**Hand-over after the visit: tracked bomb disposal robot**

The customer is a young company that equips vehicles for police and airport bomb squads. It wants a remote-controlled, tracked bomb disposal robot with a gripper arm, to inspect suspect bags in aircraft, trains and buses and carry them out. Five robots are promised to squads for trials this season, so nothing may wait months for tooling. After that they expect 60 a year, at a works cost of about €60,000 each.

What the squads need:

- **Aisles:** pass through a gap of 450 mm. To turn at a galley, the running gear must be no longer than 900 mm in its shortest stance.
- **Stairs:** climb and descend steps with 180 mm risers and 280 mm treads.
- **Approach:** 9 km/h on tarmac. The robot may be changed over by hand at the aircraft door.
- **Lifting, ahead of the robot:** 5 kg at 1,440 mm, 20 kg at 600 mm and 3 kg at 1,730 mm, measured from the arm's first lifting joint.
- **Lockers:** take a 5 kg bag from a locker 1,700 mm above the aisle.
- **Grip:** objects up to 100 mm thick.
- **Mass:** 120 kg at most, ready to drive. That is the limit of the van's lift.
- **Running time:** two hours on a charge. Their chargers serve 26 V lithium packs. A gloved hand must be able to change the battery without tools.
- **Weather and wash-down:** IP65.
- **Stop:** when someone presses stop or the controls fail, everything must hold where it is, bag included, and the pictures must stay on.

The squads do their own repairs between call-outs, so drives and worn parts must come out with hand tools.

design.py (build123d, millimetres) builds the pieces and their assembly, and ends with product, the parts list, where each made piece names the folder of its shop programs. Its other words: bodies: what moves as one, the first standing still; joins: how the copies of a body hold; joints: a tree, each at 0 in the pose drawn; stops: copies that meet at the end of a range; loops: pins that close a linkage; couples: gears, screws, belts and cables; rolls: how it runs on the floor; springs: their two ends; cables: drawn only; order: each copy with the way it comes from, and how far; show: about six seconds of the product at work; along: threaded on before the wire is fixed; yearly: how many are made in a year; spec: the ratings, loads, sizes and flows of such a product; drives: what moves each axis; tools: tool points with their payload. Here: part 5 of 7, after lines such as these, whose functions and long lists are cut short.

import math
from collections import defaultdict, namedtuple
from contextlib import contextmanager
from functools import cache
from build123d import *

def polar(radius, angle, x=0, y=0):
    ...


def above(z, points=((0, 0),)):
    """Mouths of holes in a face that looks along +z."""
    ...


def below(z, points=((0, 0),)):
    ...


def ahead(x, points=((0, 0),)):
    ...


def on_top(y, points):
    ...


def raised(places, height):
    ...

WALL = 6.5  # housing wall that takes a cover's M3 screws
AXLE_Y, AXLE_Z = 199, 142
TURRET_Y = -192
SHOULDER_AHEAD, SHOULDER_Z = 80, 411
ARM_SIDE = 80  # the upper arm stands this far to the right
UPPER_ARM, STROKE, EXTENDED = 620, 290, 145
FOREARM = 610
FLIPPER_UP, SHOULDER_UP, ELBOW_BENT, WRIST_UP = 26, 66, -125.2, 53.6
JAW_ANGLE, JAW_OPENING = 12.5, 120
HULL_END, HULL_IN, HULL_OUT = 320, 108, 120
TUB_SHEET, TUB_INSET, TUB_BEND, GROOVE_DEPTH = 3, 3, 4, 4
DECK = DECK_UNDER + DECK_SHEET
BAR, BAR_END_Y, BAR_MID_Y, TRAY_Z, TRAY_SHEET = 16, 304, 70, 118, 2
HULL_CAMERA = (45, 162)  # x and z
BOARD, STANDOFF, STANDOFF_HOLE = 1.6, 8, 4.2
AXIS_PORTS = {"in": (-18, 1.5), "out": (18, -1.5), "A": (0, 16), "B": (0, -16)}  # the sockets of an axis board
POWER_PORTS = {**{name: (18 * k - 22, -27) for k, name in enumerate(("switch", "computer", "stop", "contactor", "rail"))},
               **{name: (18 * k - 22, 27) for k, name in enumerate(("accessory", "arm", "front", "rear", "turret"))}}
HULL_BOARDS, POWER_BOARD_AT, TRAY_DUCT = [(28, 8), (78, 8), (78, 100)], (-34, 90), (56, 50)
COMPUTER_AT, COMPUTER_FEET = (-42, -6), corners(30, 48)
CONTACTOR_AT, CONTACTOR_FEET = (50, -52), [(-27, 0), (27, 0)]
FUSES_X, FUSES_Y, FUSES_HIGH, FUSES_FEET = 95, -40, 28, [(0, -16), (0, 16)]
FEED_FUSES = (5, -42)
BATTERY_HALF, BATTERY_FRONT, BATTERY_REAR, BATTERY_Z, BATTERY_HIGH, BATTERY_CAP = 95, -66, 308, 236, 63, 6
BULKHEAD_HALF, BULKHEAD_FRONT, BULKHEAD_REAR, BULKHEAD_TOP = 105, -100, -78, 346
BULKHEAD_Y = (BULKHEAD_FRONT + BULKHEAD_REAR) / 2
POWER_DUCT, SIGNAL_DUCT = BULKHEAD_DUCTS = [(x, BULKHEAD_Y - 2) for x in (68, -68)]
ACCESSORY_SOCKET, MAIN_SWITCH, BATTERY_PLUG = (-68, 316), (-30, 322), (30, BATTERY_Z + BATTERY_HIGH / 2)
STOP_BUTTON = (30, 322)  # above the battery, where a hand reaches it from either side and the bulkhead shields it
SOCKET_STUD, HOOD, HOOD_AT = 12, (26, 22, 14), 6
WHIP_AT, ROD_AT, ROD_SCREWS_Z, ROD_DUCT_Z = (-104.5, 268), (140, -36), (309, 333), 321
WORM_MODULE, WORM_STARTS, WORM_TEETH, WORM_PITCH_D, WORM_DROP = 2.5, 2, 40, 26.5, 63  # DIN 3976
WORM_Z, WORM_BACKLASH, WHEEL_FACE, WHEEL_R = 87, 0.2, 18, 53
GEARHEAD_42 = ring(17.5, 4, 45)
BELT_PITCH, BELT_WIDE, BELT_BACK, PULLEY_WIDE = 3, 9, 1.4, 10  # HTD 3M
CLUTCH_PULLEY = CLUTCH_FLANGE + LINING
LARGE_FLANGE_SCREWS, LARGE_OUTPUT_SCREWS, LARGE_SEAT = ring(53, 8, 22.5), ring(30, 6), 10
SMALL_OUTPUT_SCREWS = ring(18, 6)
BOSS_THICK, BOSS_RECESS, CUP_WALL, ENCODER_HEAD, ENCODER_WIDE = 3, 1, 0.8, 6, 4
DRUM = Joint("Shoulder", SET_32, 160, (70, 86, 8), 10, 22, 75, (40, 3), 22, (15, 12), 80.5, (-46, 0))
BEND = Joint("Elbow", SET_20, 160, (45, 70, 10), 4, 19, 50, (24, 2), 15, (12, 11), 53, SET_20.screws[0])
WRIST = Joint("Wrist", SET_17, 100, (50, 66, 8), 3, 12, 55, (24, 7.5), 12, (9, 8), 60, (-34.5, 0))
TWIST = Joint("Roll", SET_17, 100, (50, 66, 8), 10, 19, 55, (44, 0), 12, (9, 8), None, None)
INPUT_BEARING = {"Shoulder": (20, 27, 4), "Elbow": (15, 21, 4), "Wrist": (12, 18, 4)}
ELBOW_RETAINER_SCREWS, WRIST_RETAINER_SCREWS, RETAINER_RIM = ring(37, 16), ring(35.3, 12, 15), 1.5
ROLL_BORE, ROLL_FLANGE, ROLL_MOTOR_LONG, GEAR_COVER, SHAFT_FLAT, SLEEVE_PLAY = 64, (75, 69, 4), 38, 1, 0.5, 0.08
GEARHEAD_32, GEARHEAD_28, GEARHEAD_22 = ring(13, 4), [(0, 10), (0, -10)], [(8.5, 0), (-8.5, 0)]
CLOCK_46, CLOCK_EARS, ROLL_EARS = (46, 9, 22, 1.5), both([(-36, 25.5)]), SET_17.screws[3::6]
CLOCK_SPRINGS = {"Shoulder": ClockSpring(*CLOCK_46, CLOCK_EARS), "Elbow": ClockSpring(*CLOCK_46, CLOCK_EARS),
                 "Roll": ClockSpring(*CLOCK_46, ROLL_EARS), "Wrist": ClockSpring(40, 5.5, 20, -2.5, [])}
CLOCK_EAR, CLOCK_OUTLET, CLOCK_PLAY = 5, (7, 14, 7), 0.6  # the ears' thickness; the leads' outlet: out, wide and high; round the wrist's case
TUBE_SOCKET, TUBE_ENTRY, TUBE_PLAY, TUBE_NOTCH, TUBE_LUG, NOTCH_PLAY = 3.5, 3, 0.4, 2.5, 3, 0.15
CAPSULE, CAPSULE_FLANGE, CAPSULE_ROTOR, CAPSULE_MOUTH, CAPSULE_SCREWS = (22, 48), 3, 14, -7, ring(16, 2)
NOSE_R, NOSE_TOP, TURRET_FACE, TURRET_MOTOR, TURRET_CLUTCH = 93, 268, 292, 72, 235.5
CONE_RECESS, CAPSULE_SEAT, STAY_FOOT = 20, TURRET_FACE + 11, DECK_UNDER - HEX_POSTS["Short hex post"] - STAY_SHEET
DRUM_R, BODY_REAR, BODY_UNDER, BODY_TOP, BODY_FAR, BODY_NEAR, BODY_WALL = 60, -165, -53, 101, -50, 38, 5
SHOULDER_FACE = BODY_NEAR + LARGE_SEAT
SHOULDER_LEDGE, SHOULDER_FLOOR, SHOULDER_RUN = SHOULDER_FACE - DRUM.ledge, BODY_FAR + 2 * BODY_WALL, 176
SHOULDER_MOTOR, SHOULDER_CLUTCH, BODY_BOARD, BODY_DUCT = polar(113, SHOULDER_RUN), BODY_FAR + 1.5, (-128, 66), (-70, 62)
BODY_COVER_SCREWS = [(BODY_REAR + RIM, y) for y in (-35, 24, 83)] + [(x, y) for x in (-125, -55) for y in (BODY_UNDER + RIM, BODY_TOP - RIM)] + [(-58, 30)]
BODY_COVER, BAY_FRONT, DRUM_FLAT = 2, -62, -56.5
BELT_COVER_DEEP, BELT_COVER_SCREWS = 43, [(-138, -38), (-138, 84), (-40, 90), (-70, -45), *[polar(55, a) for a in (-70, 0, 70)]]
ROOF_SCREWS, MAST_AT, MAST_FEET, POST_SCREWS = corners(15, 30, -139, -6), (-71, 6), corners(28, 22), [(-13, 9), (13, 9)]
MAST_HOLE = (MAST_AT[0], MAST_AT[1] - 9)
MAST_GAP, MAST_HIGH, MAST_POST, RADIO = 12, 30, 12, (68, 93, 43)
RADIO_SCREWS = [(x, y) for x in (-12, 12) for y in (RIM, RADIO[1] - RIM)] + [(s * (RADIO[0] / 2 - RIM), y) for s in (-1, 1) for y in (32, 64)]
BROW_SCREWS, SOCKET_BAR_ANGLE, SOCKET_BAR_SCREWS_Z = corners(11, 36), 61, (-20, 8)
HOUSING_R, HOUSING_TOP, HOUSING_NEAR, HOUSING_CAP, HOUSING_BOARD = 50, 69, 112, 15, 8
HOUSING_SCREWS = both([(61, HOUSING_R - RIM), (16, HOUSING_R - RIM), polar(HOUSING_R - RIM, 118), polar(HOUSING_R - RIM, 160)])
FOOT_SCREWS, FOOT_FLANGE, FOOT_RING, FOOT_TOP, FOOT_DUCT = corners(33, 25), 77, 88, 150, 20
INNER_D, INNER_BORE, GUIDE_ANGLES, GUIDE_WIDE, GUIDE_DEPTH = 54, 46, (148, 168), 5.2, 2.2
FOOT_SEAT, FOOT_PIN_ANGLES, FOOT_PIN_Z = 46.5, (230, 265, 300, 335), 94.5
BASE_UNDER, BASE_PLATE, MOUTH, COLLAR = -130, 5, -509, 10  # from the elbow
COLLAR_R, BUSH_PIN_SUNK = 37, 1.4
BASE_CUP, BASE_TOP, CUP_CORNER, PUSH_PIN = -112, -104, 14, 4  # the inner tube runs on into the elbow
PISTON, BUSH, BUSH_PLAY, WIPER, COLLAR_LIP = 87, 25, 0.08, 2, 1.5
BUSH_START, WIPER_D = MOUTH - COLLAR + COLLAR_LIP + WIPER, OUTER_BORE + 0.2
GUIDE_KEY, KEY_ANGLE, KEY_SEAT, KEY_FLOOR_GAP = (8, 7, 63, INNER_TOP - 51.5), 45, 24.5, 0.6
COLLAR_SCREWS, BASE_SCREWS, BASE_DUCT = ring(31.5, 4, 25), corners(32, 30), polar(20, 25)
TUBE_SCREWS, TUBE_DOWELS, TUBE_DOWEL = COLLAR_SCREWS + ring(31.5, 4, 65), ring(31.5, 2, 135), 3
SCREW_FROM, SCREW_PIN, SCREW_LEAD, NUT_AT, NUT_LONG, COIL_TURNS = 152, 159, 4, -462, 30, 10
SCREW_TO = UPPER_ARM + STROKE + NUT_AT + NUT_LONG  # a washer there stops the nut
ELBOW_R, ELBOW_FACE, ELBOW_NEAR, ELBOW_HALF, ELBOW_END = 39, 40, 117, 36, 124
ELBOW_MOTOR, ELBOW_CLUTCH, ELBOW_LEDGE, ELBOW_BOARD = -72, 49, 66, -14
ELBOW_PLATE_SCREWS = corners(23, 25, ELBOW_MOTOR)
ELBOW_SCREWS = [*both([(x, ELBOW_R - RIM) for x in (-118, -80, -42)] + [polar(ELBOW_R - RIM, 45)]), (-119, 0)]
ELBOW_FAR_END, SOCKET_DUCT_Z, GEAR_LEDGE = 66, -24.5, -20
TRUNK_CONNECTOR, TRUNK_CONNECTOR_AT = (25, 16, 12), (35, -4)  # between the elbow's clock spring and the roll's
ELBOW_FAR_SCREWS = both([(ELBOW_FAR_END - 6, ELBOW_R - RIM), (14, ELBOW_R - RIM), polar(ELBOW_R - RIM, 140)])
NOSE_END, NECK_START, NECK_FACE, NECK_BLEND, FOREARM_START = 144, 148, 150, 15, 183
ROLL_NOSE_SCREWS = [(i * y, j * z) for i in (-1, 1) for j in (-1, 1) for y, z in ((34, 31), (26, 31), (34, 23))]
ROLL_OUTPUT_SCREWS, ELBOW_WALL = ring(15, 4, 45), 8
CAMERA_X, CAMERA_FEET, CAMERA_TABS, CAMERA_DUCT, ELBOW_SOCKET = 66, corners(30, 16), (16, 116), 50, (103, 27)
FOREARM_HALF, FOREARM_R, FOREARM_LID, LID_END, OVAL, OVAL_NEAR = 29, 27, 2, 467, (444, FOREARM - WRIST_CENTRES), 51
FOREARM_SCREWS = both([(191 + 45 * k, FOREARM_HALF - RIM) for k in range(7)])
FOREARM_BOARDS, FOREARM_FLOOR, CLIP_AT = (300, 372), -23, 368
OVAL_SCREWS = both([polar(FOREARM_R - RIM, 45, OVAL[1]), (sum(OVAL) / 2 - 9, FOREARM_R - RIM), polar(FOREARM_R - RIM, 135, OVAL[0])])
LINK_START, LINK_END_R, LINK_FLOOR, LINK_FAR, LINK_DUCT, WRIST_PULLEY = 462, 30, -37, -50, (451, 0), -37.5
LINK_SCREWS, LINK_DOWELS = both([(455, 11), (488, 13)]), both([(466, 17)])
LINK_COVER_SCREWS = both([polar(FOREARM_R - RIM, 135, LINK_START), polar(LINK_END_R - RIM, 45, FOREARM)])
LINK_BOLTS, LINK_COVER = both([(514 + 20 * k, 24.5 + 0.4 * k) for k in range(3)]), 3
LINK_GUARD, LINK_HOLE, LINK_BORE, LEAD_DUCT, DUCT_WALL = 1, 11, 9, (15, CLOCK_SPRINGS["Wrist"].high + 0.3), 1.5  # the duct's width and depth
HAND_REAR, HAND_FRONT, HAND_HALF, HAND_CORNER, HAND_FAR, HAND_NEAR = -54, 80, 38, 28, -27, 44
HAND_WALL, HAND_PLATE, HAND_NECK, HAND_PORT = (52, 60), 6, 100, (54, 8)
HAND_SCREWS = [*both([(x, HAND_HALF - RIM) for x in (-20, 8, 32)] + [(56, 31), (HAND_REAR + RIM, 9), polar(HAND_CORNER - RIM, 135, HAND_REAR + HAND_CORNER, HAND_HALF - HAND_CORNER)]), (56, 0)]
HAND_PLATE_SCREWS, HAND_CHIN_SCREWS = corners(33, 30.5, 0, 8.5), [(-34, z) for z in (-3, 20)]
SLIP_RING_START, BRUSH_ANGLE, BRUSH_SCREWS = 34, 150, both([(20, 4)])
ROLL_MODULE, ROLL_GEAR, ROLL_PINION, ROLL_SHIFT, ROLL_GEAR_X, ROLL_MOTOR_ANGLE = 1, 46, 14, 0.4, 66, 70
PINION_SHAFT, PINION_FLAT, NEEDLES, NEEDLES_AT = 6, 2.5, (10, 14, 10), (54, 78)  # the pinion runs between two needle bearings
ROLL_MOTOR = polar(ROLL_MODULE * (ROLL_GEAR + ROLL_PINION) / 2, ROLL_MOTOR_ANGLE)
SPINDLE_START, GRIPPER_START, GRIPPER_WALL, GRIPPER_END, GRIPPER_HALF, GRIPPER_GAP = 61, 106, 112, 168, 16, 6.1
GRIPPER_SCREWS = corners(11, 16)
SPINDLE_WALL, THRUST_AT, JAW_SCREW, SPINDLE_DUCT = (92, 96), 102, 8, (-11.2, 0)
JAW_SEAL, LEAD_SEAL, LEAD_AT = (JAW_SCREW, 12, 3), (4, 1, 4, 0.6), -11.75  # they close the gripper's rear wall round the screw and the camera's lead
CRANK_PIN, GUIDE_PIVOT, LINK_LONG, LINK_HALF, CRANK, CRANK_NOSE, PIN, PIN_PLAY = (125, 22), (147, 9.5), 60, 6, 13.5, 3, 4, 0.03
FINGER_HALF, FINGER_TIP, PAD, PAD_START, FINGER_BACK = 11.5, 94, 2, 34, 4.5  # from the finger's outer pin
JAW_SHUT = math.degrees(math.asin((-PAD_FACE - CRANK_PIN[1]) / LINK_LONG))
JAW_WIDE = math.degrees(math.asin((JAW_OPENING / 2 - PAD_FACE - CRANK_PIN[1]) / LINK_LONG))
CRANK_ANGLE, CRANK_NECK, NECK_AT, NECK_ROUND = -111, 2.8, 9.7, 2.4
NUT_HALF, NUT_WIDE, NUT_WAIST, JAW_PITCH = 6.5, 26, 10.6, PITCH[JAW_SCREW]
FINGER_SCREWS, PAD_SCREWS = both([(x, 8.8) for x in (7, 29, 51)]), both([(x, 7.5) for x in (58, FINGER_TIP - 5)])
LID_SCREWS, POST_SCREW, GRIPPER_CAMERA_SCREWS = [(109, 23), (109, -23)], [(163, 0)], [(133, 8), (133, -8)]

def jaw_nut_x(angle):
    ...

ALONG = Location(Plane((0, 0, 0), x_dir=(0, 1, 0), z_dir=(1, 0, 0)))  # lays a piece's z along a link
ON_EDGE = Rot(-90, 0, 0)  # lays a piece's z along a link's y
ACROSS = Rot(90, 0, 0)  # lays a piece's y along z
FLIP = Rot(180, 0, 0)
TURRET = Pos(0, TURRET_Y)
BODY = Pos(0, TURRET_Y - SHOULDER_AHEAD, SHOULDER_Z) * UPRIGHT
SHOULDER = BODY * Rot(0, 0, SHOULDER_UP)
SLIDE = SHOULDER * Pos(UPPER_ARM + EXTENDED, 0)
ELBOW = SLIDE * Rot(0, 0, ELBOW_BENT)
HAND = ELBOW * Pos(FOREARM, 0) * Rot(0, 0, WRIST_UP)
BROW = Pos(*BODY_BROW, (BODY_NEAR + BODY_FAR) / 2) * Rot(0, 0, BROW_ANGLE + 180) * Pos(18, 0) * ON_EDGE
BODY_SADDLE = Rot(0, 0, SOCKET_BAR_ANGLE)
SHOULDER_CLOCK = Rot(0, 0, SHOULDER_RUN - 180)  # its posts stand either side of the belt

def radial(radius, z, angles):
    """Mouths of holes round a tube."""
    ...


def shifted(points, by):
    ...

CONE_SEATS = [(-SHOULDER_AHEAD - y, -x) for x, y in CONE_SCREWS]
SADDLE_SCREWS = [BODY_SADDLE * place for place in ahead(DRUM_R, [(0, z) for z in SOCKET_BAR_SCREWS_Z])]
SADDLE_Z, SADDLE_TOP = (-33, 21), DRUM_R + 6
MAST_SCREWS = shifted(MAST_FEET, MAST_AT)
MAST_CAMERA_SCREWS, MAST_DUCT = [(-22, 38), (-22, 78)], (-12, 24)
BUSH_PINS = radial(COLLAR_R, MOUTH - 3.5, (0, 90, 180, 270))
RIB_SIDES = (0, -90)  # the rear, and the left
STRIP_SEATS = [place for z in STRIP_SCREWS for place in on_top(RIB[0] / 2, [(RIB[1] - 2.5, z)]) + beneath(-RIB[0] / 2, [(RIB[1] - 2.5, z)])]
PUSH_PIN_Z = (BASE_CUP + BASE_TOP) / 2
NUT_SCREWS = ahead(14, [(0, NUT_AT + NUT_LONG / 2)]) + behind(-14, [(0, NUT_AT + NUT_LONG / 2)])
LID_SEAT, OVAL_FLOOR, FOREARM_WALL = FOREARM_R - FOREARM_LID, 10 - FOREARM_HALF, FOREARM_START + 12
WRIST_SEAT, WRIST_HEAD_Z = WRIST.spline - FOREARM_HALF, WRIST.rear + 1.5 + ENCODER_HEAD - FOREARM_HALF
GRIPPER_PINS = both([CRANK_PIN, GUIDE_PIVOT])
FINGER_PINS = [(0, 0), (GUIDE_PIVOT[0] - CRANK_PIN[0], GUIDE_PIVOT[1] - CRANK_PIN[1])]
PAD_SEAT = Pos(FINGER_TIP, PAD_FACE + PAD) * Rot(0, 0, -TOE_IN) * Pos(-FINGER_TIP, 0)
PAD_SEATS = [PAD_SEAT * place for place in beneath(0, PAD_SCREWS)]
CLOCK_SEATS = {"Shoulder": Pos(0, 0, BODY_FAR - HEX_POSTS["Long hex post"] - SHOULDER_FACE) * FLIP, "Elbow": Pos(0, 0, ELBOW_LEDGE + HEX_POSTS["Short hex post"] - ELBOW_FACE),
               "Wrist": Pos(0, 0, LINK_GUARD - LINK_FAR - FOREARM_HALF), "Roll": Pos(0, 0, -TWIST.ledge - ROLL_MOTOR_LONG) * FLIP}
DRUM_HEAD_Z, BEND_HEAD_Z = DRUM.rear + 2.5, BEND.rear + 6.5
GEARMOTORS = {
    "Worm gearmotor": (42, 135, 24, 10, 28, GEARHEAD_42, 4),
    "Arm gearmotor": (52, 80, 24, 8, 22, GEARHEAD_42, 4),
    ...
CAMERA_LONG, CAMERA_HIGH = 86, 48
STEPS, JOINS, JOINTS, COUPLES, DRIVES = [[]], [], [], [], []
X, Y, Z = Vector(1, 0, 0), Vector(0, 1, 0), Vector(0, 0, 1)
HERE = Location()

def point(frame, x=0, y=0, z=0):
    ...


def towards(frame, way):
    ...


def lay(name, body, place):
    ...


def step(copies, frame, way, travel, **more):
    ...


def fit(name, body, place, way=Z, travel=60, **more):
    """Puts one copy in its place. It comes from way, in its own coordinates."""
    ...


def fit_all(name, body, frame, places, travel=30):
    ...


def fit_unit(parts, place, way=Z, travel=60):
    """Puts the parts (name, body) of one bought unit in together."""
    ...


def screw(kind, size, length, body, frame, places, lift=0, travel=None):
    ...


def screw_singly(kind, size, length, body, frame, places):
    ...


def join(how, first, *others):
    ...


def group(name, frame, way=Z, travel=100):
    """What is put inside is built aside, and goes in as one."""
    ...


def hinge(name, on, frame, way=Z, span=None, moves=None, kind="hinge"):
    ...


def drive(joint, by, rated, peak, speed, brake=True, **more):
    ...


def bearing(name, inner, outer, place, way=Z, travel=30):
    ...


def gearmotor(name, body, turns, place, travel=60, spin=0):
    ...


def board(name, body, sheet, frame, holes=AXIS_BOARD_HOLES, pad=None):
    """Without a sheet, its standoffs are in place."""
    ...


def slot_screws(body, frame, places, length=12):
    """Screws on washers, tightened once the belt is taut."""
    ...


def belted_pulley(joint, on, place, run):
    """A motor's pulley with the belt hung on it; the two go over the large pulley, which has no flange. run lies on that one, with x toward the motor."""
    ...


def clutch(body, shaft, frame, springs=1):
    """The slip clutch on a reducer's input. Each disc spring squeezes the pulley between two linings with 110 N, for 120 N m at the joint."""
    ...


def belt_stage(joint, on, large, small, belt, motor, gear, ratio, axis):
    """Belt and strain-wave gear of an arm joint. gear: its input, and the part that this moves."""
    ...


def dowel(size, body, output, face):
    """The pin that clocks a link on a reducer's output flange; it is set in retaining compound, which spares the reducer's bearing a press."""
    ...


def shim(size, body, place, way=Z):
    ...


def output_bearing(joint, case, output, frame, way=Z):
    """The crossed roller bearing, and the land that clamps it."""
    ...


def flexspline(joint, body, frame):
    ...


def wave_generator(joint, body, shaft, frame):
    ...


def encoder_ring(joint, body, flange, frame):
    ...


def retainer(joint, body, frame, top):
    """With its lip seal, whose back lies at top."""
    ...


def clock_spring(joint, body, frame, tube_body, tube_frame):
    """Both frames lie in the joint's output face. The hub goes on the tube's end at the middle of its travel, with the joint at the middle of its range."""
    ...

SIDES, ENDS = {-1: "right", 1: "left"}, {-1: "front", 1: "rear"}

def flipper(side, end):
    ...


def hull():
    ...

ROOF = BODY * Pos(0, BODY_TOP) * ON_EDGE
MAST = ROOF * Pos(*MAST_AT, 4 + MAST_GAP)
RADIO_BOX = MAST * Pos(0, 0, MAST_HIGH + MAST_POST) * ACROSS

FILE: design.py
BODY_BOARD_FRAME = BODY * Pos(*BODY_BOARD, BODY_NEAR) * FLIP
SHOULDER_MOTOR_SEAT = BODY * Pos(*SHOULDER_MOTOR, BODY_FAR + BODY_WALL) * FLIP

def shoulder_gear(housing):
    case, out, turns = BODY * Pos(0, 0, SHOULDER_FACE), SHOULDER * Pos(0, 0, SHOULDER_FACE), "shoulder input"
    inner, outer = bearing("Shoulder shaft bearing", turns, "turret", BODY * Pos(0, 0, SHOULDER_FLOOR - INPUT_BEARING["Shoulder"][2]), travel=100)
    with group("shoulder gear", case, Z, 140):
        carrier = fit("Shoulder sleeve", "turret", case)
        join("glue", carrier, fit("Encoder head", "turret", case * below(-DRUM_HEAD_Z, [DRUM.head])[0], travel=40))
        shim(DRUM.outer_shim, "turret", case * Pos(0, 0, -DRUM.shim_seat))
        with group("shoulder flange", case, Z, 40):
            flange = fit("Shoulder flange", "upper arm", out)
            encoder_ring(DRUM, "upper arm", flange, out)
            output_bearing(DRUM, "turret", "upper arm", out)
            join("glue", flange, fit("Shoulder tube", "upper arm", out, -Z, 40))
            bearing("Shoulder shaft bearing", turns, "upper arm", out * Pos(0, 0, -DRUM.seat), -Z, 120)
        cup = flexspline(DRUM, "upper arm", out)
        with group("shoulder shaft", case, -Z, 120):
            cam = wave_generator(DRUM, turns, shaft := fit("Shoulder shaft", turns, case), case)
        fit("Shoulder circular spline", "turret", case, -Z, 90)
    join("glue", housing, outer)  # this bearing locates the shaft: both of its rings lie in retaining compound
    join("glue", shaft, inner)
    retainer(DRUM, "turret", case, -2)
    screw("Cap", 5, 70, "turret", case, above(-7, DRUM.gear.screws))
    dowel("Large", "upper arm", flange, out)
    return shaft, [cam, cup]


def shoulder():
    housing = fit("Shoulder body", "turret", BODY, Y)
    screw("Cap", 6, 20, "turret", BODY, on_top(BODY_UNDER + 8, CONE_SEATS), travel=180)
    motor = gearmotor("Arm gearmotor", "turret", "shoulder motor", SHOULDER_MOTOR_SEAT, 110)
    slot_screws("turret", SHOULDER_MOTOR_SEAT, above(BODY_WALL, GEARHEAD_42))
    shaft, gear = shoulder_gear(housing)
    large = clutch("shoulder input", shaft, BODY * Pos(0, 0, SHOULDER_CLUTCH) * FLIP, springs=2)
    pulleys = SHOULDER_CLUTCH - CLUTCH_PULLEY
    with group("shoulder belt", BODY, -Z, 40):
        small, belt = belted_pulley("shoulder", "turret", BODY * Pos(*SHOULDER_MOTOR, pulleys) * FLIP, BODY * Pos(0, 0, pulleys - PULLEY_WIDE) * Rot(0, 0, SHOULDER_RUN))
    hinge("shoulder", "turret", BODY * Pos(0, 0, SHOULDER_FACE), Z, (-SHOULDER_UP, 180 - SHOULDER_UP), "upper arm")
    belt_stage("shoulder", "turret", large, small, belt, motor, gear, -DRUM.ratio, (BODY * Pos(0, 0, pulleys), Z))
    drive("shoulder", motor, 200, 230, 14)
    fit_all("Long hex post", "turret", BODY * SHOULDER_CLOCK, below(BODY_FAR, CLOCK_EARS))
    face = Pos(0, 0, SHOULDER_FACE)
    ears = clock_spring(DRUM, "turret", BODY * SHOULDER_CLOCK * face, "upper arm", SHOULDER * face)
    screw("Cap", 3, 10, "turret", ears, above(CLOCK_EAR, CLOCK_EARS))
    fit("Belt cover", "turret", BODY * Pos(0, 0, BODY_FAR), -Z)
    screw("Cap", 3, 20, "turret", BODY, below(BODY_FAR - 15, BELT_COVER_SCREWS), travel=55)
    with group("body cover", BODY, Z, 40):
        board("Axis board", "turret", fit("Body cover", "turret", BODY * Pos(0, 0, BODY_NEAR - BODY_COVER)), BODY_BOARD_FRAME, pad="Thick thermal pad")
    screw("Button", 3, 8, "turret", BODY, above(BODY_NEAR, BODY_COVER_SCREWS))
    fit("Brow plate", "turret", BODY * BROW)
    screw("Button", 3, 6, "turret", BODY * BROW, above(2, BROW_SCREWS))
    fit("Socket bar", "turret", BODY * BODY_SADDLE, X)
    screw("Cap", 4, 10, "turret", BODY, SADDLE_SCREWS, SADDLE_TOP - DRUM_R)
    with group("mast", ROOF):
        box = fit("Radio box", "turret", RADIO_BOX)
        fit("Radio grommet", "turret", RADIO_BOX * on_top(WALL, [(0, 9)])[0], travel=12)
        fit("Mast camera", "turret", RADIO_BOX, -Z)
        screw("Button", 3, 8, "turret", RADIO_BOX, above(3, MAST_CAMERA_SCREWS), travel=55)
        join("glue", box, fit("Radio", "turret", RADIO_BOX * Pos(9, 52, 3)))
        fit("Radio cover", "turret", RADIO_BOX * Pos(0, 0, RADIO[2]))
        screw("Button", 3, 8, "turret", RADIO_BOX, above(RADIO[2] + 2, RADIO_SCREWS))
        fit("Mast base", "turret", MAST, -Z)
        screw("Cap", 4, 25, "turret", MAST, below(MAST_HIGH - 6, [(x, -y) for x, y in POST_SCREWS]), travel=55)
        step([lay("Mast spacer", "turret", MAST * place) for place in above(-MAST_GAP, MAST_FEET)], MAST, -Z, 20)
        with group("roof", ROOF, -Z, 40):
            fit("Roof plate", "turret", ROOF)
            fit("Mast conduit", "turret", ROOF * Pos(*MAST_HOLE, 4), travel=20)
        screw("Flat", 4, 25, "turret", ROOF, below(0, MAST_SCREWS))
    screw("Button", 4, 10, "turret", BODY, on_top(BODY_TOP + 4, ROOF_SCREWS))


INNER = SHOULDER * Pos(0, 0, ARM_SIDE) * ALONG
OUTER = SLIDE * Pos(0, 0, ARM_SIDE) * ALONG
STOPS = []


def upper_arm():
    fit("Shoulder housing", "upper arm", SHOULDER)
    screw("Cap", 6, 16, "upper arm", SHOULDER, above(SHOULDER_FACE + 8, LARGE_OUTPUT_SCREWS), travel=80)
    with group("shoulder cap", SHOULDER, Z, 30):
        board("Axis board", "upper arm", fit("Shoulder cap", "upper arm", SHOULDER * Pos(0, 0, HOUSING_NEAR)), SHOULDER * Pos(HOUSING_BOARD, 0, HOUSING_NEAR + HOUSING_CAP) * FLIP,
              pad="Medium thermal pad")
    screw("Button", 3, 8, "upper arm", SHOULDER, above(HOUSING_NEAR + 3, HOUSING_SCREWS))
    with group("spindle drive", INNER, Z, 40):
        fit("Tube foot", "upper arm", INNER)
        motor = gearmotor("Telescope gearmotor", "upper arm", "lead screw", INNER * Pos(0, 0, FOOT_TOP - 6), 110)
        screw("Flat", 3, 10, "upper arm", INNER, above(FOOT_TOP, GEARMOTORS["Telescope gearmotor"][5]))
        step(spindle := [lay("Lead screw", "lead screw", INNER), lay("Lead nut", "outer tube", OUTER)], INNER, Z, 30)
        join("glue", fit("Cross pin", "lead screw", INNER * on_top(-6, [(0, SCREW_PIN)])[0], travel=20), motor[1], spindle[0])  # the pin drives, and retaining compound keeps it in
        washer = fit("Stop washer", "lead screw", INNER * Pos(0, 0, SCREW_TO))
        screw("Button", 6, 12, "lead screw", INNER, above(SCREW_TO + 2))
        fit("Push tube", "outer tube", OUTER, travel=200)
        screw_singly("Button", 3, 5, "outer tube", OUTER, NUT_SCREWS)
    screw("Cap", 5, 16, "upper arm", INNER, above(FOOT_FLANGE, FOOT_SCREWS))
    tube = fit("Inner tube", "upper arm", keyed := INNER * Rot(0, 0, KEY_ANGLE), travel=600)  # none of the telescope's tubes and bushes is bonded
    screw_singly("Flat", 5, 10, "upper arm", INNER, radial(INNER_D / 2, FOOT_PIN_Z, FOOT_PIN_ANGLES))
    with group("mouth collar", OUTER, Z, 440):
        join("press", fit("Mouth collar", "outer tube", OUTER), fit("Wiper", "outer tube", OUTER * Pos(0, 0, BUSH_START - WIPER)))
        fit("Mouth bush", "outer tube", OUTER)
        screw_singly("Button", 3, 8, "outer tube", OUTER, raised(BUSH_PINS, -BUSH_PIN_SUNK))
    fit("Piston bush", "upper arm", keyed, travel=260)
    for angle in (0, 180):
        fit("Guide key", "upper arm", keyed * Rot(0, 0, angle) * Pos(KEY_SEAT, 0, GUIDE_KEY[3]) * Rot(0, 90, 0), travel=20)
    with group("outer tube", OUTER, Z, 430):
        join("press", fit("Outer tube", "outer tube", OUTER), *fit_all("Tube dowel", "outer tube", OUTER, above(BASE_UNDER - 6, TUBE_DOWELS)))
        for side in RIB_SIDES:
            fit("Tube strip", "outer tube", OUTER * Rot(0, 0, side), X, 20)
            for face in (STRIP_SEATS[::2], STRIP_SEATS[1::2]):
                screw("Button", 2.5, 6, "outer tube", OUTER * Rot(0, 0, side), face, 2)
    for x, y in COLLAR_SCREWS:  # from the side, then along the inner tube
        copy = lay("Button screw M3x16", "outer tube", OUTER * below(MOUTH - COLLAR, [(x, y)])[0])
        STEPS[-1].append({"put": [copy], "path": [towards(OUTER, -30 * Z), towards(OUTER, 8 * Vector(x, y))]})
    base = fit("Elbow base", "outer tube", OUTER)
    fit("Trunk sleeve", "outer tube", OUTER * Pos(*BASE_DUCT, BASE_TOP), travel=20)
    screw("Cap", 3, 30, "outer tube", OUTER, above(BASE_TOP - 5, TUBE_SCREWS))
    join("press", base, fit("Push pin", "outer tube", OUTER * on_top(-30, [(0, PUSH_PIN_Z)])[0], travel=70))
    fit("Elbow housing", "outer tube", SLIDE, X)
    screw_singly("Cap", 5, 12, "outer tube", OUTER, below(BASE_UNDER, BASE_SCREWS))
    hinge("telescope", "upper arm", OUTER * Pos(0, 0, MOUTH), Z, (-EXTENDED, STROKE - EXTENDED), "outer tube", "slide")
    hinge("lead screw", "upper arm", INNER * Pos(0, 0, FOOT_TOP))
    COUPLES.append({"follows": "lead screw", "drive": "telescope", "ratio": -360 / SCREW_LEAD, "between": spindle, "unit": True})
    STOPS.extend([{"joint": "telescope", "at": -EXTENDED, "between": [base, tube]}, {"joint": "telescope", "at": STROKE - EXTENDED, "between": [spindle[1], washer]}])
    drive("telescope", motor, 600, 1200, 30, brake=False)  # the screw locks itself


ROLL = ELBOW * ALONG
CAMERA = ELBOW * Pos(0, ELBOW_R) * ON_EDGE


def elbow_gear(housing):
    """The circular spline turns with the roll housing; the flexspline and the input come from the upper arm."""
    case, out, turns, wide = ELBOW * Pos(0, 0, ELBOW_FACE), SLIDE * Pos(0, 0, ELBOW_FACE), "elbow input", INPUT_BEARING["Elbow"][2]
    join("glue", housing, fit("Elbow tube", "elbow", case, travel=70))
    join("glue", housing, bearing("Elbow shaft bearing", turns, "elbow", case * Pos(0, 0, -BEND.ledge - 1 - wide), travel=100)[1])  # retaining compound
    spline = fit("Elbow circular spline", "elbow", case, travel=100)
    carrier = fit("Elbow sleeve", "elbow", case, travel=100)
    screw("Cap", 3, 35, "elbow", case, above(-BEND_HEAD_Z, BEND.gear.screws[1:]), travel=60)
    join("glue", carrier, fit("Encoder head", "elbow", case * above(-BEND_HEAD_Z, [BEND.head])[0], travel=30))
    shim(BEND.outer_shim, "elbow", case * Pos(0, 0, -BEND.shim_seat))
    with group("elbow flange", case, Z, 100):
        flange = fit("Elbow flange", "outer tube", out)
        encoder_ring(BEND, "outer tube", flange, out)
        output_bearing(BEND, "elbow", "outer tube", out)
        inner, outer = bearing("Elbow shaft bearing", turns, "outer tube", out * Pos(0, 0, BEND.pilot[1] - wide))
        flexspline(BEND, "outer tube", out)
        cam = wave_generator(BEND, turns, shaft := fit("Elbow shaft", turns, out, travel=70), out)
        join("glue", flange, outer)  # this bearing locates the shaft against the wave generator's thrust: both of its rings lie in retaining compound
        join("glue", shaft, inner)
    retainer(BEND, "elbow", case, -0.5)
    screw("Cap", 2, 8, "elbow", case, above(RETAINER_RIM - BEND.front, ELBOW_RETAINER_SCREWS))
    dowel("Small", "outer tube", flange, out)
    return shaft, [cam, spline]


def roll_drive():
    face, turns = ROLL * Pos(0, 0, NECK_FACE), "roll motor"
    with group("roll drive", ROLL, Z, 70):
        flange = fit("Roll flange", "forearm", face)
        output_bearing(TWIST, "elbow", "forearm", face)
        join("glue", flange, fit("Roll tube", "forearm", face, -Z, 40))
        fit("Roll nose", "elbow", ROLL)
        shim(TWIST.outer_shim, "elbow", face * Pos(0, 0, -TWIST.shim_seat), -Z)
        fit("Roll sleeve", "elbow", face, -Z, 90)
        cup = flexspline(TWIST, "forearm", face)
        fit("Roll circular spline", "elbow", face, -Z)
        with group("roll motor", face, -Z):
            motor = fit_unit([("Roll motor", "elbow"), ("Roll motor shaft", turns)], face)
            join("glue", motor[1], cam := fit("Roll wave generator", turns, face, travel=20))  # the flat drives
        clocked = face * Rot(0, 0, -90)  # the clock spring's outlet is toward the roll cover, and two of the motor's screws hold its ears
        screw("Cap", 3, 50, "elbow", clocked * CLOCK_SEATS["Roll"], above(0, [at for at in TWIST.gear.screws if at not in ROLL_EARS]))
        ears = clock_spring(TWIST, "elbow", clocked, "forearm", face)
        screw("Cap", 3, 55, "elbow", ears, above(CLOCK_EAR, ROLL_EARS))
    screw("Cap", 3, 16, "elbow", ROLL, above(ELBOW_END + 4, ROLL_NOSE_SCREWS), travel=36)
    hinge("forearm roll", "elbow", ROLL * Pos(0, 0, NOSE_END), Z, (-180, 180), "forearm")
    hinge(turns, "elbow", face * Pos(0, 0, -TWIST.ledge))
    COUPLES.append({"follows": turns, "drive": "forearm roll", "ratio": -TWIST.ratio, "between": [cam, cup], "unit": True})
    drive("forearm roll", motor, 50, 70, 30)  # 0.7 N m of the motor, and 1 at peak


def elbow():
    with group("roll housing", ELBOW, -Z, 60):
        shaft, gear = elbow_gear(housing := fit("Roll housing", "elbow", ELBOW))
        fit("Arm socket", "elbow", ELBOW * below(-ELBOW_HALF, [ELBOW_SOCKET])[0])
    screw("Cap", 5, 10, "outer tube", SLIDE, above(ELBOW_FACE + 3, SMALL_OUTPUT_SCREWS), travel=90)
    large = clutch("elbow input", shaft, SLIDE * Pos(0, 0, ELBOW_CLUTCH))
    pulleys = ELBOW_CLUTCH + CLUTCH_PULLEY
    with group("elbow motor", SLIDE, Z, 80):
        fit("Elbow motor plate", "outer tube", SLIDE * Pos(0, 0, ELBOW_LEDGE))
        motor = gearmotor("Elbow motor", "outer tube", "elbow motor", seat := SLIDE * Pos(ELBOW_MOTOR, 0, ELBOW_LEDGE + 4) * FLIP)
        screw("Flat", 4, 10, "outer tube", seat, above(4, GEARHEAD_42))
        small, belt = belted_pulley("elbow", "outer tube", SLIDE * Pos(ELBOW_MOTOR, 0, pulleys + PULLEY_WIDE) * FLIP, SLIDE * Pos(0, 0, pulleys) * Rot(0, 0, 180))
    slot_screws("outer tube", SLIDE, above(ELBOW_LEDGE + 4, ELBOW_PLATE_SCREWS))
    hinge("elbow", "outer tube", SLIDE * Pos(0, 0, ELBOW_FACE), Z, (-170 - ELBOW_BENT, 130 - ELBOW_BENT))
    belt_stage("elbow", "outer tube", large, small, belt, motor, gear, BEND.ratio + 1, (SLIDE * Pos(0, 0, pulleys), Z))
    drive("elbow", motor, 64, 120, 16.5)  # the gear's own limits; 483:1 asks 0.2 N m of the motor, and 0.37 at peak
    fit_all("Short hex post", "outer tube", SLIDE, above(ELBOW_LEDGE, CLOCK_EARS), 60)
    face = Pos(0, 0, ELBOW_FACE)
    ears = clock_spring(BEND, "outer tube", SLIDE * face, "elbow", ELBOW * face)
    screw("Cap", 3, 10, "outer tube", ears, above(CLOCK_EAR, CLOCK_EARS), travel=60)
    with group("elbow cover", SLIDE, Z, 30):
        board("Axis board", "outer tube", fit("Elbow cover", "outer tube", SLIDE * Pos(0, 0, ELBOW_NEAR)), SLIDE * Pos(ELBOW_BOARD, 0, ELBOW_NEAR + 3) * FLIP, pad="Medium thermal pad")
    screw("Button", 3, 8, "outer tube", SLIDE, above(ELBOW_NEAR + 3, ELBOW_SCREWS[:-1]))
    screw("Button", 3, 6, "outer tube", SLIDE, above(ELBOW_NEAR + 3, ELBOW_SCREWS[-1:]))
    roll_drive()
    join("glue", housing, fit("Trunk connector", "elbow", ELBOW * below(GEAR_LEDGE, [TRUNK_CONNECTOR_AT])[0], travel=30))  # its clip sticks by its own back
    fit("Roll cover", "elbow", ELBOW * Pos(0, 0, -ELBOW_HALF), -Z)
    screw("Button", 3, 8, "elbow", ELBOW, below(-ELBOW_HALF, ELBOW_FAR_SCREWS))
    with group("elbow camera", CAMERA):
        fit("Camera bracket", "elbow", CAMERA)
        fit("Camera sleeve", "elbow", CAMERA * Pos(CAMERA_DUCT, 0, 6), travel=12)
        camera = CAMERA * Pos(CAMERA_X, 0, 6)
        step([lay("Elbow camera", "elbow", camera), lay("Elbow camera lens", "elbow", camera * ahead(CAMERA_LONG / 2 - 4, [(0, 27)])[0])], CAMERA, Z, 30)
        screw("Flat", 4, 12, "elbow", CAMERA, below(0, shifted(CAMERA_FEET, (CAMERA_X, 0))))
    screw("Button", 4, 12, "elbow", CAMERA, above(6, [(x, 0) for x in CAMERA_TABS]), travel=60)


FOREARM_TOP = ELBOW * Pos(0, LID_SEAT) * ON_EDGE
WRIST_MOTOR_SEAT = ELBOW * Pos(OVAL[1], 0, OVAL_FLOOR) * FLIP


def forearm():
    fit("Roll seal", "forearm", ROLL * Pos(0, 0, NOSE_END))
    fit("Forearm neck", "forearm", ROLL)
    arm = fit("Forearm", "forearm", ELBOW, X)
    screw("Cap", 5, 55, "forearm", ROLL, above(FOREARM_WALL, ROLL_OUTPUT_SCREWS))
    fit("Forearm sleeve", "forearm", ROLL * Pos(0, 0, FOREARM_WALL), travel=20)
    for x in FOREARM_BOARDS:
        board("Axis board", "forearm", arm, ELBOW * Pos(x, -FOREARM_R) * ON_EDGE, pad="Thin thermal pad")
    motor = gearmotor("Wrist gearmotor", "forearm", "wrist motor", WRIST_MOTOR_SEAT, 110)
    screw("Cap", 3, 10, "forearm", WRIST_MOTOR_SEAT, above(6, GEARHEAD_32[1::2]))
    fit("Oval cover", "forearm", ELBOW * Pos(0, 0, OVAL_NEAR))
    screw("Button", 3, 8, "forearm", ELBOW, above(OVAL_NEAR + 2, OVAL_SCREWS))
    cover = fit("Forearm cover", "forearm", FOREARM_TOP)
    screw("Button", 3, 6, "forearm", FOREARM_TOP, above(FOREARM_LID, FOREARM_SCREWS))
    join("glue", cover, fit("Clip mount", "forearm", FOREARM_TOP * Pos(CLIP_AT, 0, FOREARM_LID)))
    join("press", arm, *fit_all("Small dowel", "forearm", ELBOW, below(6 - FOREARM_HALF, LINK_DOWELS)))
    fit("Wrist link", "forearm", ELBOW, -Z)
    screw("Cap", 5, 10, "forearm", ELBOW, below(LINK_FLOOR + 5, LINK_SCREWS), travel=40)
    fit("Link sleeve", "forearm", ELBOW * below(LINK_FLOOR, [LINK_DUCT])[0], travel=30)
    axis = ELBOW * Pos(FOREARM, 0)
    with group("hand", HAND, Z, 60):
        shaft, gear = hand(axis)
    screw("Cap", 5, 10, "forearm", axis, below(LINK_FLOOR + 5, SMALL_OUTPUT_SCREWS), travel=40)
    join("glue", shaft, large := fit("Wrist pulley", "wrist input", axis * Pos(0, 0, WRIST_PULLEY) * FLIP, travel=30))
    pulleys = axis * Pos(0, 0, WRIST_PULLEY - PULLEY_WIDE)
    with group("wrist belt", ELBOW, -Z, 30):
        small, belt = belted_pulley("wrist", "forearm", ELBOW * Pos(OVAL[1], 0, WRIST_PULLEY) * FLIP, pulleys * Rot(0, 0, 180))
    hinge("wrist", "forearm", axis * Pos(0, 0, -FOREARM_HALF), Z, (-110 - WRIST_UP, 110 - WRIST_UP), "hand")
    belt_stage("wrist", "forearm", large, small, belt, motor, gear, WRIST.ratio + 1, (pulleys, Z))
    drive("wrist", motor, 50, 70, 30)  # 20 kg at the tool point ask 49
    fit("Link guard", "forearm", guard := ELBOW * Pos(0, 0, LINK_FAR - LINK_GUARD), -Z)
    face = Pos(0, 0, -FOREARM_HALF) * FLIP
    clock_spring(WRIST, "forearm", axis * Rot(0, 0, 180) * face, "hand", HAND * face)
    fit("Link cover", "forearm", lid := guard * Pos(0, 0, -LINK_COVER), -Z)
    screw("Button", 3, 10, "forearm", lid, below(0, LINK_COVER_SCREWS))
    screw("Button", 3, 25, "forearm", ELBOW, above(-FOREARM_HALF, LINK_BOLTS))


SPINDLE = HAND * ALONG
GRIPPER = HAND * ON_EDGE
LOOPS = []


def wrist_gear(housing, axis):
    """The circular spline turns with the hand; the flexspline and the input come from the link."""
    case, out = (frame * Pos(0, 0, -FOREARM_HALF) * FLIP for frame in (HAND, axis))
    turns, wide = "wrist input", INPUT_BEARING["Wrist"][2]
    with group("wrist flange", case):
        flange = fit("Wrist flange", "forearm", out)
        encoder_ring(WRIST, "forearm", flange, out)
        output_bearing(WRIST, "hand", "forearm", out)
        inner, outer = zip(*[bearing("Wrist shaft bearing", turns, "forearm", out * Pos(0, 0, WRIST.pilot[1] - k * wide)) for k in (2, 1)])
        join("glue", flange, *outer)  # retaining compound
        join("glue", shaft := fit("Wrist shaft", turns, out, -Z), *inner)
        flexspline(WRIST, "forearm", out)
        cam = wave_generator(WRIST, turns, shaft, out)
    shim(WRIST.outer_shim, "hand", case * Pos(0, 0, -WRIST.front))
    retainer(WRIST, "hand", case, -0.5)
    screw("Flat", 2, 6, "hand", case, above(-0.5, WRIST_RETAINER_SCREWS))
    dowel("Small", "forearm", flange, out)
    spline = fit("Wrist circular spline", "hand", case, -Z)
    with group("gear cover", case, -Z, 100):
        join("glue", fit("Gear cover", "hand", case * Pos(0, 0, -WRIST.ledge - GEAR_COVER)), fit("Wrist tube", "hand", case, travel=10))
    screw("Cap", 3, 16, "hand", case, below(-WRIST.ledge - GEAR_COVER, WRIST.gear.screws), travel=60)
    join("glue", housing, fit("Encoder head", "hand", HAND * Pos(*WRIST.head, WRIST_HEAD_Z - ENCODER_HEAD), travel=70))
    return shaft, [cam, spline]

def hand(axis):
    housing = fit("Hand housing", "hand", HAND)
    shaft_and_gear = wrist_gear(housing, axis)
    seat = SPINDLE * Pos(*ROLL_MOTOR, HAND_WALL[0])
    in_mesh = Rot(0, 0, ROLL_MOTOR_ANGLE + 180 + 180 / ROLL_PINION)
    motor = [lay("Roll gearmotor", "hand", seat * Rot(0, 0, 90)), lay("Roll gearmotor shaft", "roll pinion", seat * in_mesh)]
    STEPS[-1].append({"put": motor, "path": [towards(HAND, -23 * X), towards(HAND, 60 * Z)]})
    screw("Cap", 2.5, 8, "hand", seat * Rot(0, 0, 90), above(5, GEARHEAD_28), travel=40)
    join("press", housing, fit("Pinion bearing", "hand", SPINDLE * Pos(*ROLL_MOTOR, NEEDLES_AT[0])))
    join("glue", motor[1], pinion := fit("Roll pinion", "roll pinion", SPINDLE * Pos(*ROLL_MOTOR) * in_mesh))  # the flat drives
    fit("Slip ring", "hand", brushes := SPINDLE * Rot(0, 0, BRUSH_ANGLE), Vector(*polar(1, 90 - BRUSH_ANGLE)))
    screw("Cap", 2.5, 10, "hand", brushes, above(HAND_WALL[1] - 3, BRUSH_SCREWS), travel=40)
    with group("gripper drive", SPINDLE, Z, 60):
        join("press", fit("Hand plate", "hand", SPINDLE), fit("Pinion bearing", "hand", SPINDLE * Pos(*ROLL_MOTOR, NEEDLES_AT[1]), -Z))
        bearing("Spindle bearing", "gripper", "hand", SPINDLE * Pos(0, 0, HAND_FRONT), -Z)
        fit("Spindle spacer", "gripper", SPINDLE, travel=30)
        bearing("Spindle bearing", "gripper", "hand", SPINDLE * Pos(0, 0, HAND_NECK - 7))
        with group("gripper", SPINDLE, Z, 80):
            spindle = gripper()
        join("press", spindle, gear := fit("Roll gear", "gripper", SPINDLE * Rot(0, 0, ROLL_MOTOR_ANGLE), -Z, 60))
        join("glue", spindle, fit("Slip ring rotor", "gripper", SPINDLE, -Z))  # wired to motor and camera on the bench
    screw("Cap", 4, 12, "hand", SPINDLE, above(HAND_FRONT + HAND_PLATE, HAND_PLATE_SCREWS))
    screw("Button", 3, 12, "hand", SPINDLE, above(HAND_FRONT + HAND_PLATE, HAND_CHIN_SCREWS))
    fit("Hand cover", "hand", HAND * Pos(0, 0, HAND_NEAR))
    screw("Button", 3, 6, "hand", HAND, above(HAND_NEAR + 2, HAND_SCREWS))
    fit("Port cap", "hand", HAND * on_top(HAND_HALF, [HAND_PORT])[0])
    hinge("gripper roll", "hand", SPINDLE * Pos(0, 0, HAND_NECK), moves="gripper")
    hinge("roll pinion", "hand", seat)
    COUPLES.append({"follows": "roll pinion", "drive": "gripper roll", "ratio": -ROLL_GEAR / ROLL_PINION, "between": [pinion, gear]})
    drive("gripper roll", motor, 15, 18, 60)  # 4.7 and 5.6 N m at the gearhead
    return shaft_and_gear


NUT_X = jaw_nut_x(JAW_ANGLE)


def gripper():
    body = fit("Gripper body", "gripper", GRIPPER)
    join("press", body, fit("Jaw seal", "gripper", SPINDLE * Pos(0, 0, GRIPPER_START), -Z, 10))
    join("press", body, fit("Lead seal", "gripper", GRIPPER * ahead(GRIPPER_WALL, [(0, LEAD_AT)])[0], travel=10))
    with group("jaw drive", SPINDLE, -Z, 60):
        spindle = fit("Spindle", "gripper", SPINDLE)
        motor = gearmotor("Jaw gearmotor", "gripper", "jaw screw", seat := SPINDLE * Pos(0, 0, SPINDLE_WALL[0]) * Rot(0, 0, 90))
        screw("Flat", 2, 6, "gripper", seat, above(SPINDLE_WALL[1] - SPINDLE_WALL[0], GEARHEAD_22), travel=30)
        lead = fit("Jaw screw", "jaw screw", SPINDLE * Rot(0, 0, 90))
        fit_unit([("Thrust washer", "jaw screw"), ("Thrust bearing", "gripper")], SPINDLE * Pos(0, 0, THRUST_AT))
    screw("Flat", 2.5, 10, "gripper", SPINDLE, below(HAND_NECK + 1, GRIPPER_SCREWS))
    nut = fit("Jaw nut", "jaws", GRIPPER * Pos(NUT_X, 0), X, 60)
    join("press", body, *fit_all("Link pin", "gripper", GRIPPER, below(GRIPPER_GAP + 7, GRIPPER_PINS), 40))
    hinge("jaws", "gripper", GRIPPER * Pos(NUT_X, 0), X, (jaw_nut_x(JAW_SHUT) - NUT_X, jaw_nut_x(JAW_WIDE) - NUT_X), kind="slide")
    hinge("jaw screw", "gripper", seat)
    pads = []
    for side, half in (("left", GRIPPER), ("right", GRIPPER * FLIP)):
        crank, guide = (half * Pos(*pin) * Rot(0, 0, JAW_ANGLE) for pin in (CRANK_PIN, GUIDE_PIVOT))
        finger = half * Pos(*polar(LINK_LONG, JAW_ANGLE, *CRANK_PIN))
        with group(f"{side} finger", GRIPPER, -Z, 40):
            jaw = fit("Finger", f"{side} finger", finger)
            pads.append(fit("Finger pad", f"{side} finger", finger * PAD_SEAT * ACROSS))
            join("glue", jaw, pads[-1])
            screw("Button", 2.5, 6, f"{side} finger", finger, PAD_SEATS)
            fit("Crank link", f"{side} crank", crank, -X, 20)
            fit("Guide link", f"{side} guide", guide, -Y, 20)
            join("press", jaw, *fit_all("Finger pin", f"{side} finger", finger, above(-FINGER_HALF + 0.5, FINGER_PINS)))
            fit("Finger plate", f"{side} finger", plate := finger * Pos(0, FINGER_BACK) * ON_EDGE)
            screw("Button", 2.5, 5, f"{side} finger", plate, above(1, FINGER_SCREWS))
        hinge(f"{side} crank", "gripper", crank)
        hinge(f"{side} guide", "gripper", guide)
        hinge(f"{side} finger", f"{side} crank", finger)
        LOOPS.append({"between": [f"{side} guide", f"{side} finger"], "at": point(finger, *FINGER_PINS[1]), "axis": towards(half, Z)})
        LOOPS.append({"between": ["jaws", f"{side} crank"], "type": "slot", "at": point(crank, *polar(CRANK, CRANK_ANGLE)), "axis": towards(half, Z), "along": towards(half, Y)})
    with group("gripper lid", GRIPPER, -Z, 30):
        lid = fit("Gripper lid", "gripper", GRIPPER)
        camera = GRIPPER * Pos(GRIPPER_CAMERA_SCREWS[0][0], 0, -GRIPPER_GAP - 7)
        step([lay("Gripper camera", "gripper", camera), lay("Gripper camera lens", "gripper", camera * ahead(10, [(0, -18)])[0])], GRIPPER, -Z, 20)
        screw("Cap", 3, 8, "gripper", GRIPPER, above(-GRIPPER_GAP - 3.2, GRIPPER_CAMERA_SCREWS))
    screw("Button", 3, 12, "gripper", GRIPPER, below(-GRIPPER_GAP - 7, LID_SCREWS))
    screw("Button", 3, 25, "gripper", GRIPPER, below(-GRIPPER_GAP - 7, POST_SCREW))
    COUPLES.append({"follows": "jaw screw", "drive": "jaws", "ratio": -360 / JAW_PITCH, "between": [lead, nut]})
    STOPS.extend([{"joint": "jaws", "at": round(jaw_nut_x(JAW_SHUT) - NUT_X, 3), "between": pads}, {"joint": "jaws", "at": round(jaw_nut_x(JAW_WIDE) - NUT_X, 3), "between": [nut, lid]}])
    drive("jaws", motor, 1450, 3000, 6, brake=False)  # 0.9 N m and 12 MPa on the thread; a moment at peak gives 300 N at each pad, and the screw holds it; the pads part at 47 mm/s
    return spindle


def build():
    hull()
    for side in SIDES:
        for end in ENDS:
            flipper(side, end)
    shoulder()
    upper_arm()
    elbow()
    forearm()


build()

# ================================================================ cables
def leg(body, frame, *points):
    return [(body, (frame * Pos(*p)).position) for p in points]


def in_hull(*points):
    return leg("hull", HERE, *points)


def port(body, frame, at, rise):
    """From a socket of the board on frame, straight up."""
    return leg(body, frame, (*at, STANDOFF + BOARD), (*at, STANDOFF + BOARD + rise))


def cable(d, *legs, finish="black rubber"):
    """A run through the corners of its legs, each bent to a little over three diameters."""
    route = [corner for part in legs for corner in part]
    ways = [(b - a).normalized() for (_, a), (_, b) in zip(route, route[1:])]
    through = [(*route[0], ways[0])]
    for (body, corner), before, after in zip(route[1:], ways, ways[1:]):
        reach = 3.15 * d * math.tan(math.radians(before.get_angle(after)) / 2)
        through += [(body, corner - before * reach, before), (body, corner + after * reach, after)][reach < 0.05:]
    through.append((*route[-1], ways[-1]))
    return {"d": d, "finish": finish, "through": [[body, [round(v, 2) for v in at], [round(v, 4) for v in way]] for body, at, way in through]}


def up_mast(x, z, start):
    """From that height in the shoulder body to the radio box, x and z off the middle of the conduit."""
    return leg("turret", BODY, (MAST_HOLE[0] + x, start, z - MAST_HOLE[1])) + leg("turret", RADIO_BOX, (x, 22, 9 + z))


def to_rotor(x, y, z):
    """From that height in the hull, up the stay tube at x, y to the turret's slip ring."""
    return leg("hull", TURRET, (x, y, z), (x, y, CAPSULE_SEAT + CAPSULE_MOUTH + TUBE_SOCKET))


def from_hub(name, body, face, x=0, y=0):
    """Where a lead leaves a clock spring's hub; face is the frame of its cable tube."""
    return leg(body, face, (x, y, (CLOCK_SEATS[name] * Pos(0, 0, CLOCK_SPRINGS[name].mouth + TUBE_SOCKET)).position.Z))


def hull_cables():
    top, bus = TRAY_Z + STANDOFF + BOARD, TRAY_Z + TRAY_SHEET + 52  # the boards' face, the contactor's studs
    power = lambda name, z: port("hull", Pos(*POWER_BOARD_AT, TRAY_Z), POWER_PORTS[name], z - top)
    axis = lambda k, name, z: port("hull", Pos(*HULL_BOARDS[k], TRAY_Z), AXIS_PORTS[name], z - top)
    computer = lambda x, y, z: in_hull((COMPUTER_AT[0] + x, COMPUTER_AT[1] + y, TRAY_Z + TRAY_SHEET + 34), (COMPUTER_AT[0] + x, COMPUTER_AT[1] + y, z))
    (cx, cy), (px, py), (sx, sy), drum = CONTACTOR_AT, POWER_DUCT, SIGNAL_DUCT, AXLE_Y - 37.5
    for k, finish in ((-1, "black rubber"), (1, "red rubber")):  # battery
        x, z = px + 3.3 * k, BATTERY_PLUG[1] + 3.3 * k
        yield cable(6, in_hull((BATTERY_PLUG[0], BATTERY_FRONT + BATTERY_CAP + 24, z), (BATTERY_PLUG[0], BATTERY_FRONT + 8, z)), finish=finish)
        yield cable(6, in_hull((BATTERY_PLUG[0] + HOOD[0] / 2, py, z), (x, py, z), (x, py, bus), (cx + 10 * k, cy - 13, bus)), finish=finish)
    for side in SIDES:
        fuses = lambda y, z: in_hull((side * FUSES_X, FUSES_Y + y, TRAY_Z + TRAY_SHEET + FUSES_HIGH), (side * FUSES_X, FUSES_Y + y, z))
        yield cable(6, in_hull((cx + 14 * side, cy + 9, bus)), fuses(0, bus)[::-1])
        for end in ENDS:
            yield cable(5, fuses(16 * end, bus + 8), in_hull((side * FUSES_X, end * 112, bus + 8), (side * 44, end * 128, bus), (side * 44, end * drum, bus)))  # track drive
            yield cable(2.5, computer(side * 4 + 8, end * 46, 166), in_hull((side * 30, end * 105, 166), (side * 30, end * (AXLE_Y - 41.6), 166)))  # its CAN and enable lines
            k, name, (x, y) = int(end > 0), "AB"[side > 0], shifted([(4 * side, 4 * end)], TRAY_DUCT)[0]
            low = AXLE_Z - WORM_DROP + 4 * end
            yield cable(3.5, axis(k, name, 152 + 4 * side), in_hull((x, y, 152 + 4 * side), (x, y, low), (side * (WORM_Z - 18.5), end * 30, low)))  # flipper motor
    feed = lambda y, z: in_hull((FEED_FUSES[0], FEED_FUSES[1] + y, z), (FEED_FUSES[0], FEED_FUSES[1] + y, TRAY_Z + TRAY_SHEET + FUSES_HIGH))
    yield cable(6, in_hull((cx - 14, cy + 9, bus)), feed(8, bus))  # motor rail to the feed fuses
    yield cable(7, power("rail", 186), feed(16, 186))
    yield cable(6, in_hull((cx - 14, cy - 9, bus)), feed(-16, bus))  # battery to the feed fuses
    yield cable(4, power("contactor", 180), feed(-8, 180))
    yield cable(3, power("contactor", 160), in_hull((cx - 28, cy + 16, 160), (cx - 17.3, cy + 10, 160)))  # coil
    yield cable(4, power("computer", 172), computer(4, 30, 172)[::-1])
    for k, (name, d, z) in enumerate((("front", 6, 166), ("rear", 6, 158), ("turret", 5, 148))):
        yield cable(d, power(name, z), axis(k, "in", z)[::-1])
    motor = TURRET_Y + TURRET_MOTOR
    yield cable(3.5, axis(2, "A", 188), in_hull((20, -40, 188), (0, motor + 45, 188), (0, motor + 26, 188)))  # turret motor
    yield cable(2.5, axis(2, "B", 192), in_hull((33, -40, 192), (29, TURRET_Y + 30, 192), (29, TURRET_Y + 8, 200), (29, TURRET_Y + 8, TURRET_FACE - 50)))  # its output encoder
    for end in ENDS:  # driving cameras
        x, z = HULL_CAMERA
        yield cable(3, computer(20, end * 20, 187), in_hull((x - 8, end * 100, 187), (x - 8, end * 150, 200), (x, end * 275, 200), (x, end * 275, z), (x, end * (HULL_END - TUB_INSET - 14), z)))
    x, z = STOP_BUTTON
    yield cable(3, power("stop", 178), in_hull((sx, sy + 4.5, 178), (sx, sy + 4.5, 298), (x, BULKHEAD_Y, 298), (x, BULKHEAD_Y, z - 8)))
    yield cable(2, computer(-20, 40, 190), in_hull((-50, 100, 190), (-50, 150, 206), (-50, 255, 200), (*WHIP_AT, 198), (*WHIP_AT, DECK - 10)))
    yield cable(2.5, power("switch", 184), in_hull((sx + 3, sy, 184), (sx + 3, sy, 290), (MAIN_SWITCH[0], BULKHEAD_Y, 290), (MAIN_SWITCH[0], BULKHEAD_Y, MAIN_SWITCH[1] - 8)))
    yield cable(3, power("accessory", 190), in_hull((sx - 2, sy + 1, 190), (sx - 2, sy + 1, ACCESSORY_SOCKET[1] - 7.8)))
    body_in = port("turret", BODY_BOARD_FRAME, AXIS_PORTS["in"], 31)[::-1]
    from_capsule = lambda x, y, z: leg("turret", TURRET, (x, y, CAPSULE_SEAT + CAPSULE[1]), (x, y, z))
    yield cable(5, power("arm", 191), in_hull((-32, motor, 191), (-32, motor - 25, 191)), to_rotor(1.4, 1, 186))  # trunk
    yield cable(5, from_capsule(-2, 0, SHOULDER_Z + 35), body_in)
    yield cable(2, in_hull((*ROD_AT, BULKHEAD_TOP - 12), (*ROD_AT, ROD_DUCT_Z), (ROD_AT[0], BULKHEAD_Y, ROD_DUCT_Z), (70, BULKHEAD_Y, ROD_DUCT_Z), (sx, sy - 4, 280), (sx, sy - 4, 200),
                           (-40, TURRET_Y + 15, 201)), to_rotor(-0.4, -2.6, 190))  # aerial lead
    yield cable(2, from_capsule(3, 0, SHOULDER_Z), up_mast(1.2, -1.6, 40))
    yield cable(3, computer(-4, -44, 186), in_hull((-46, -100, 186), (-38, -160, 202)), to_rotor(-2.7, 0, 192))
    yield cable(3, from_capsule(2, 3.3, SHOULDER_Z), up_mast(-1.6, 0, 46))
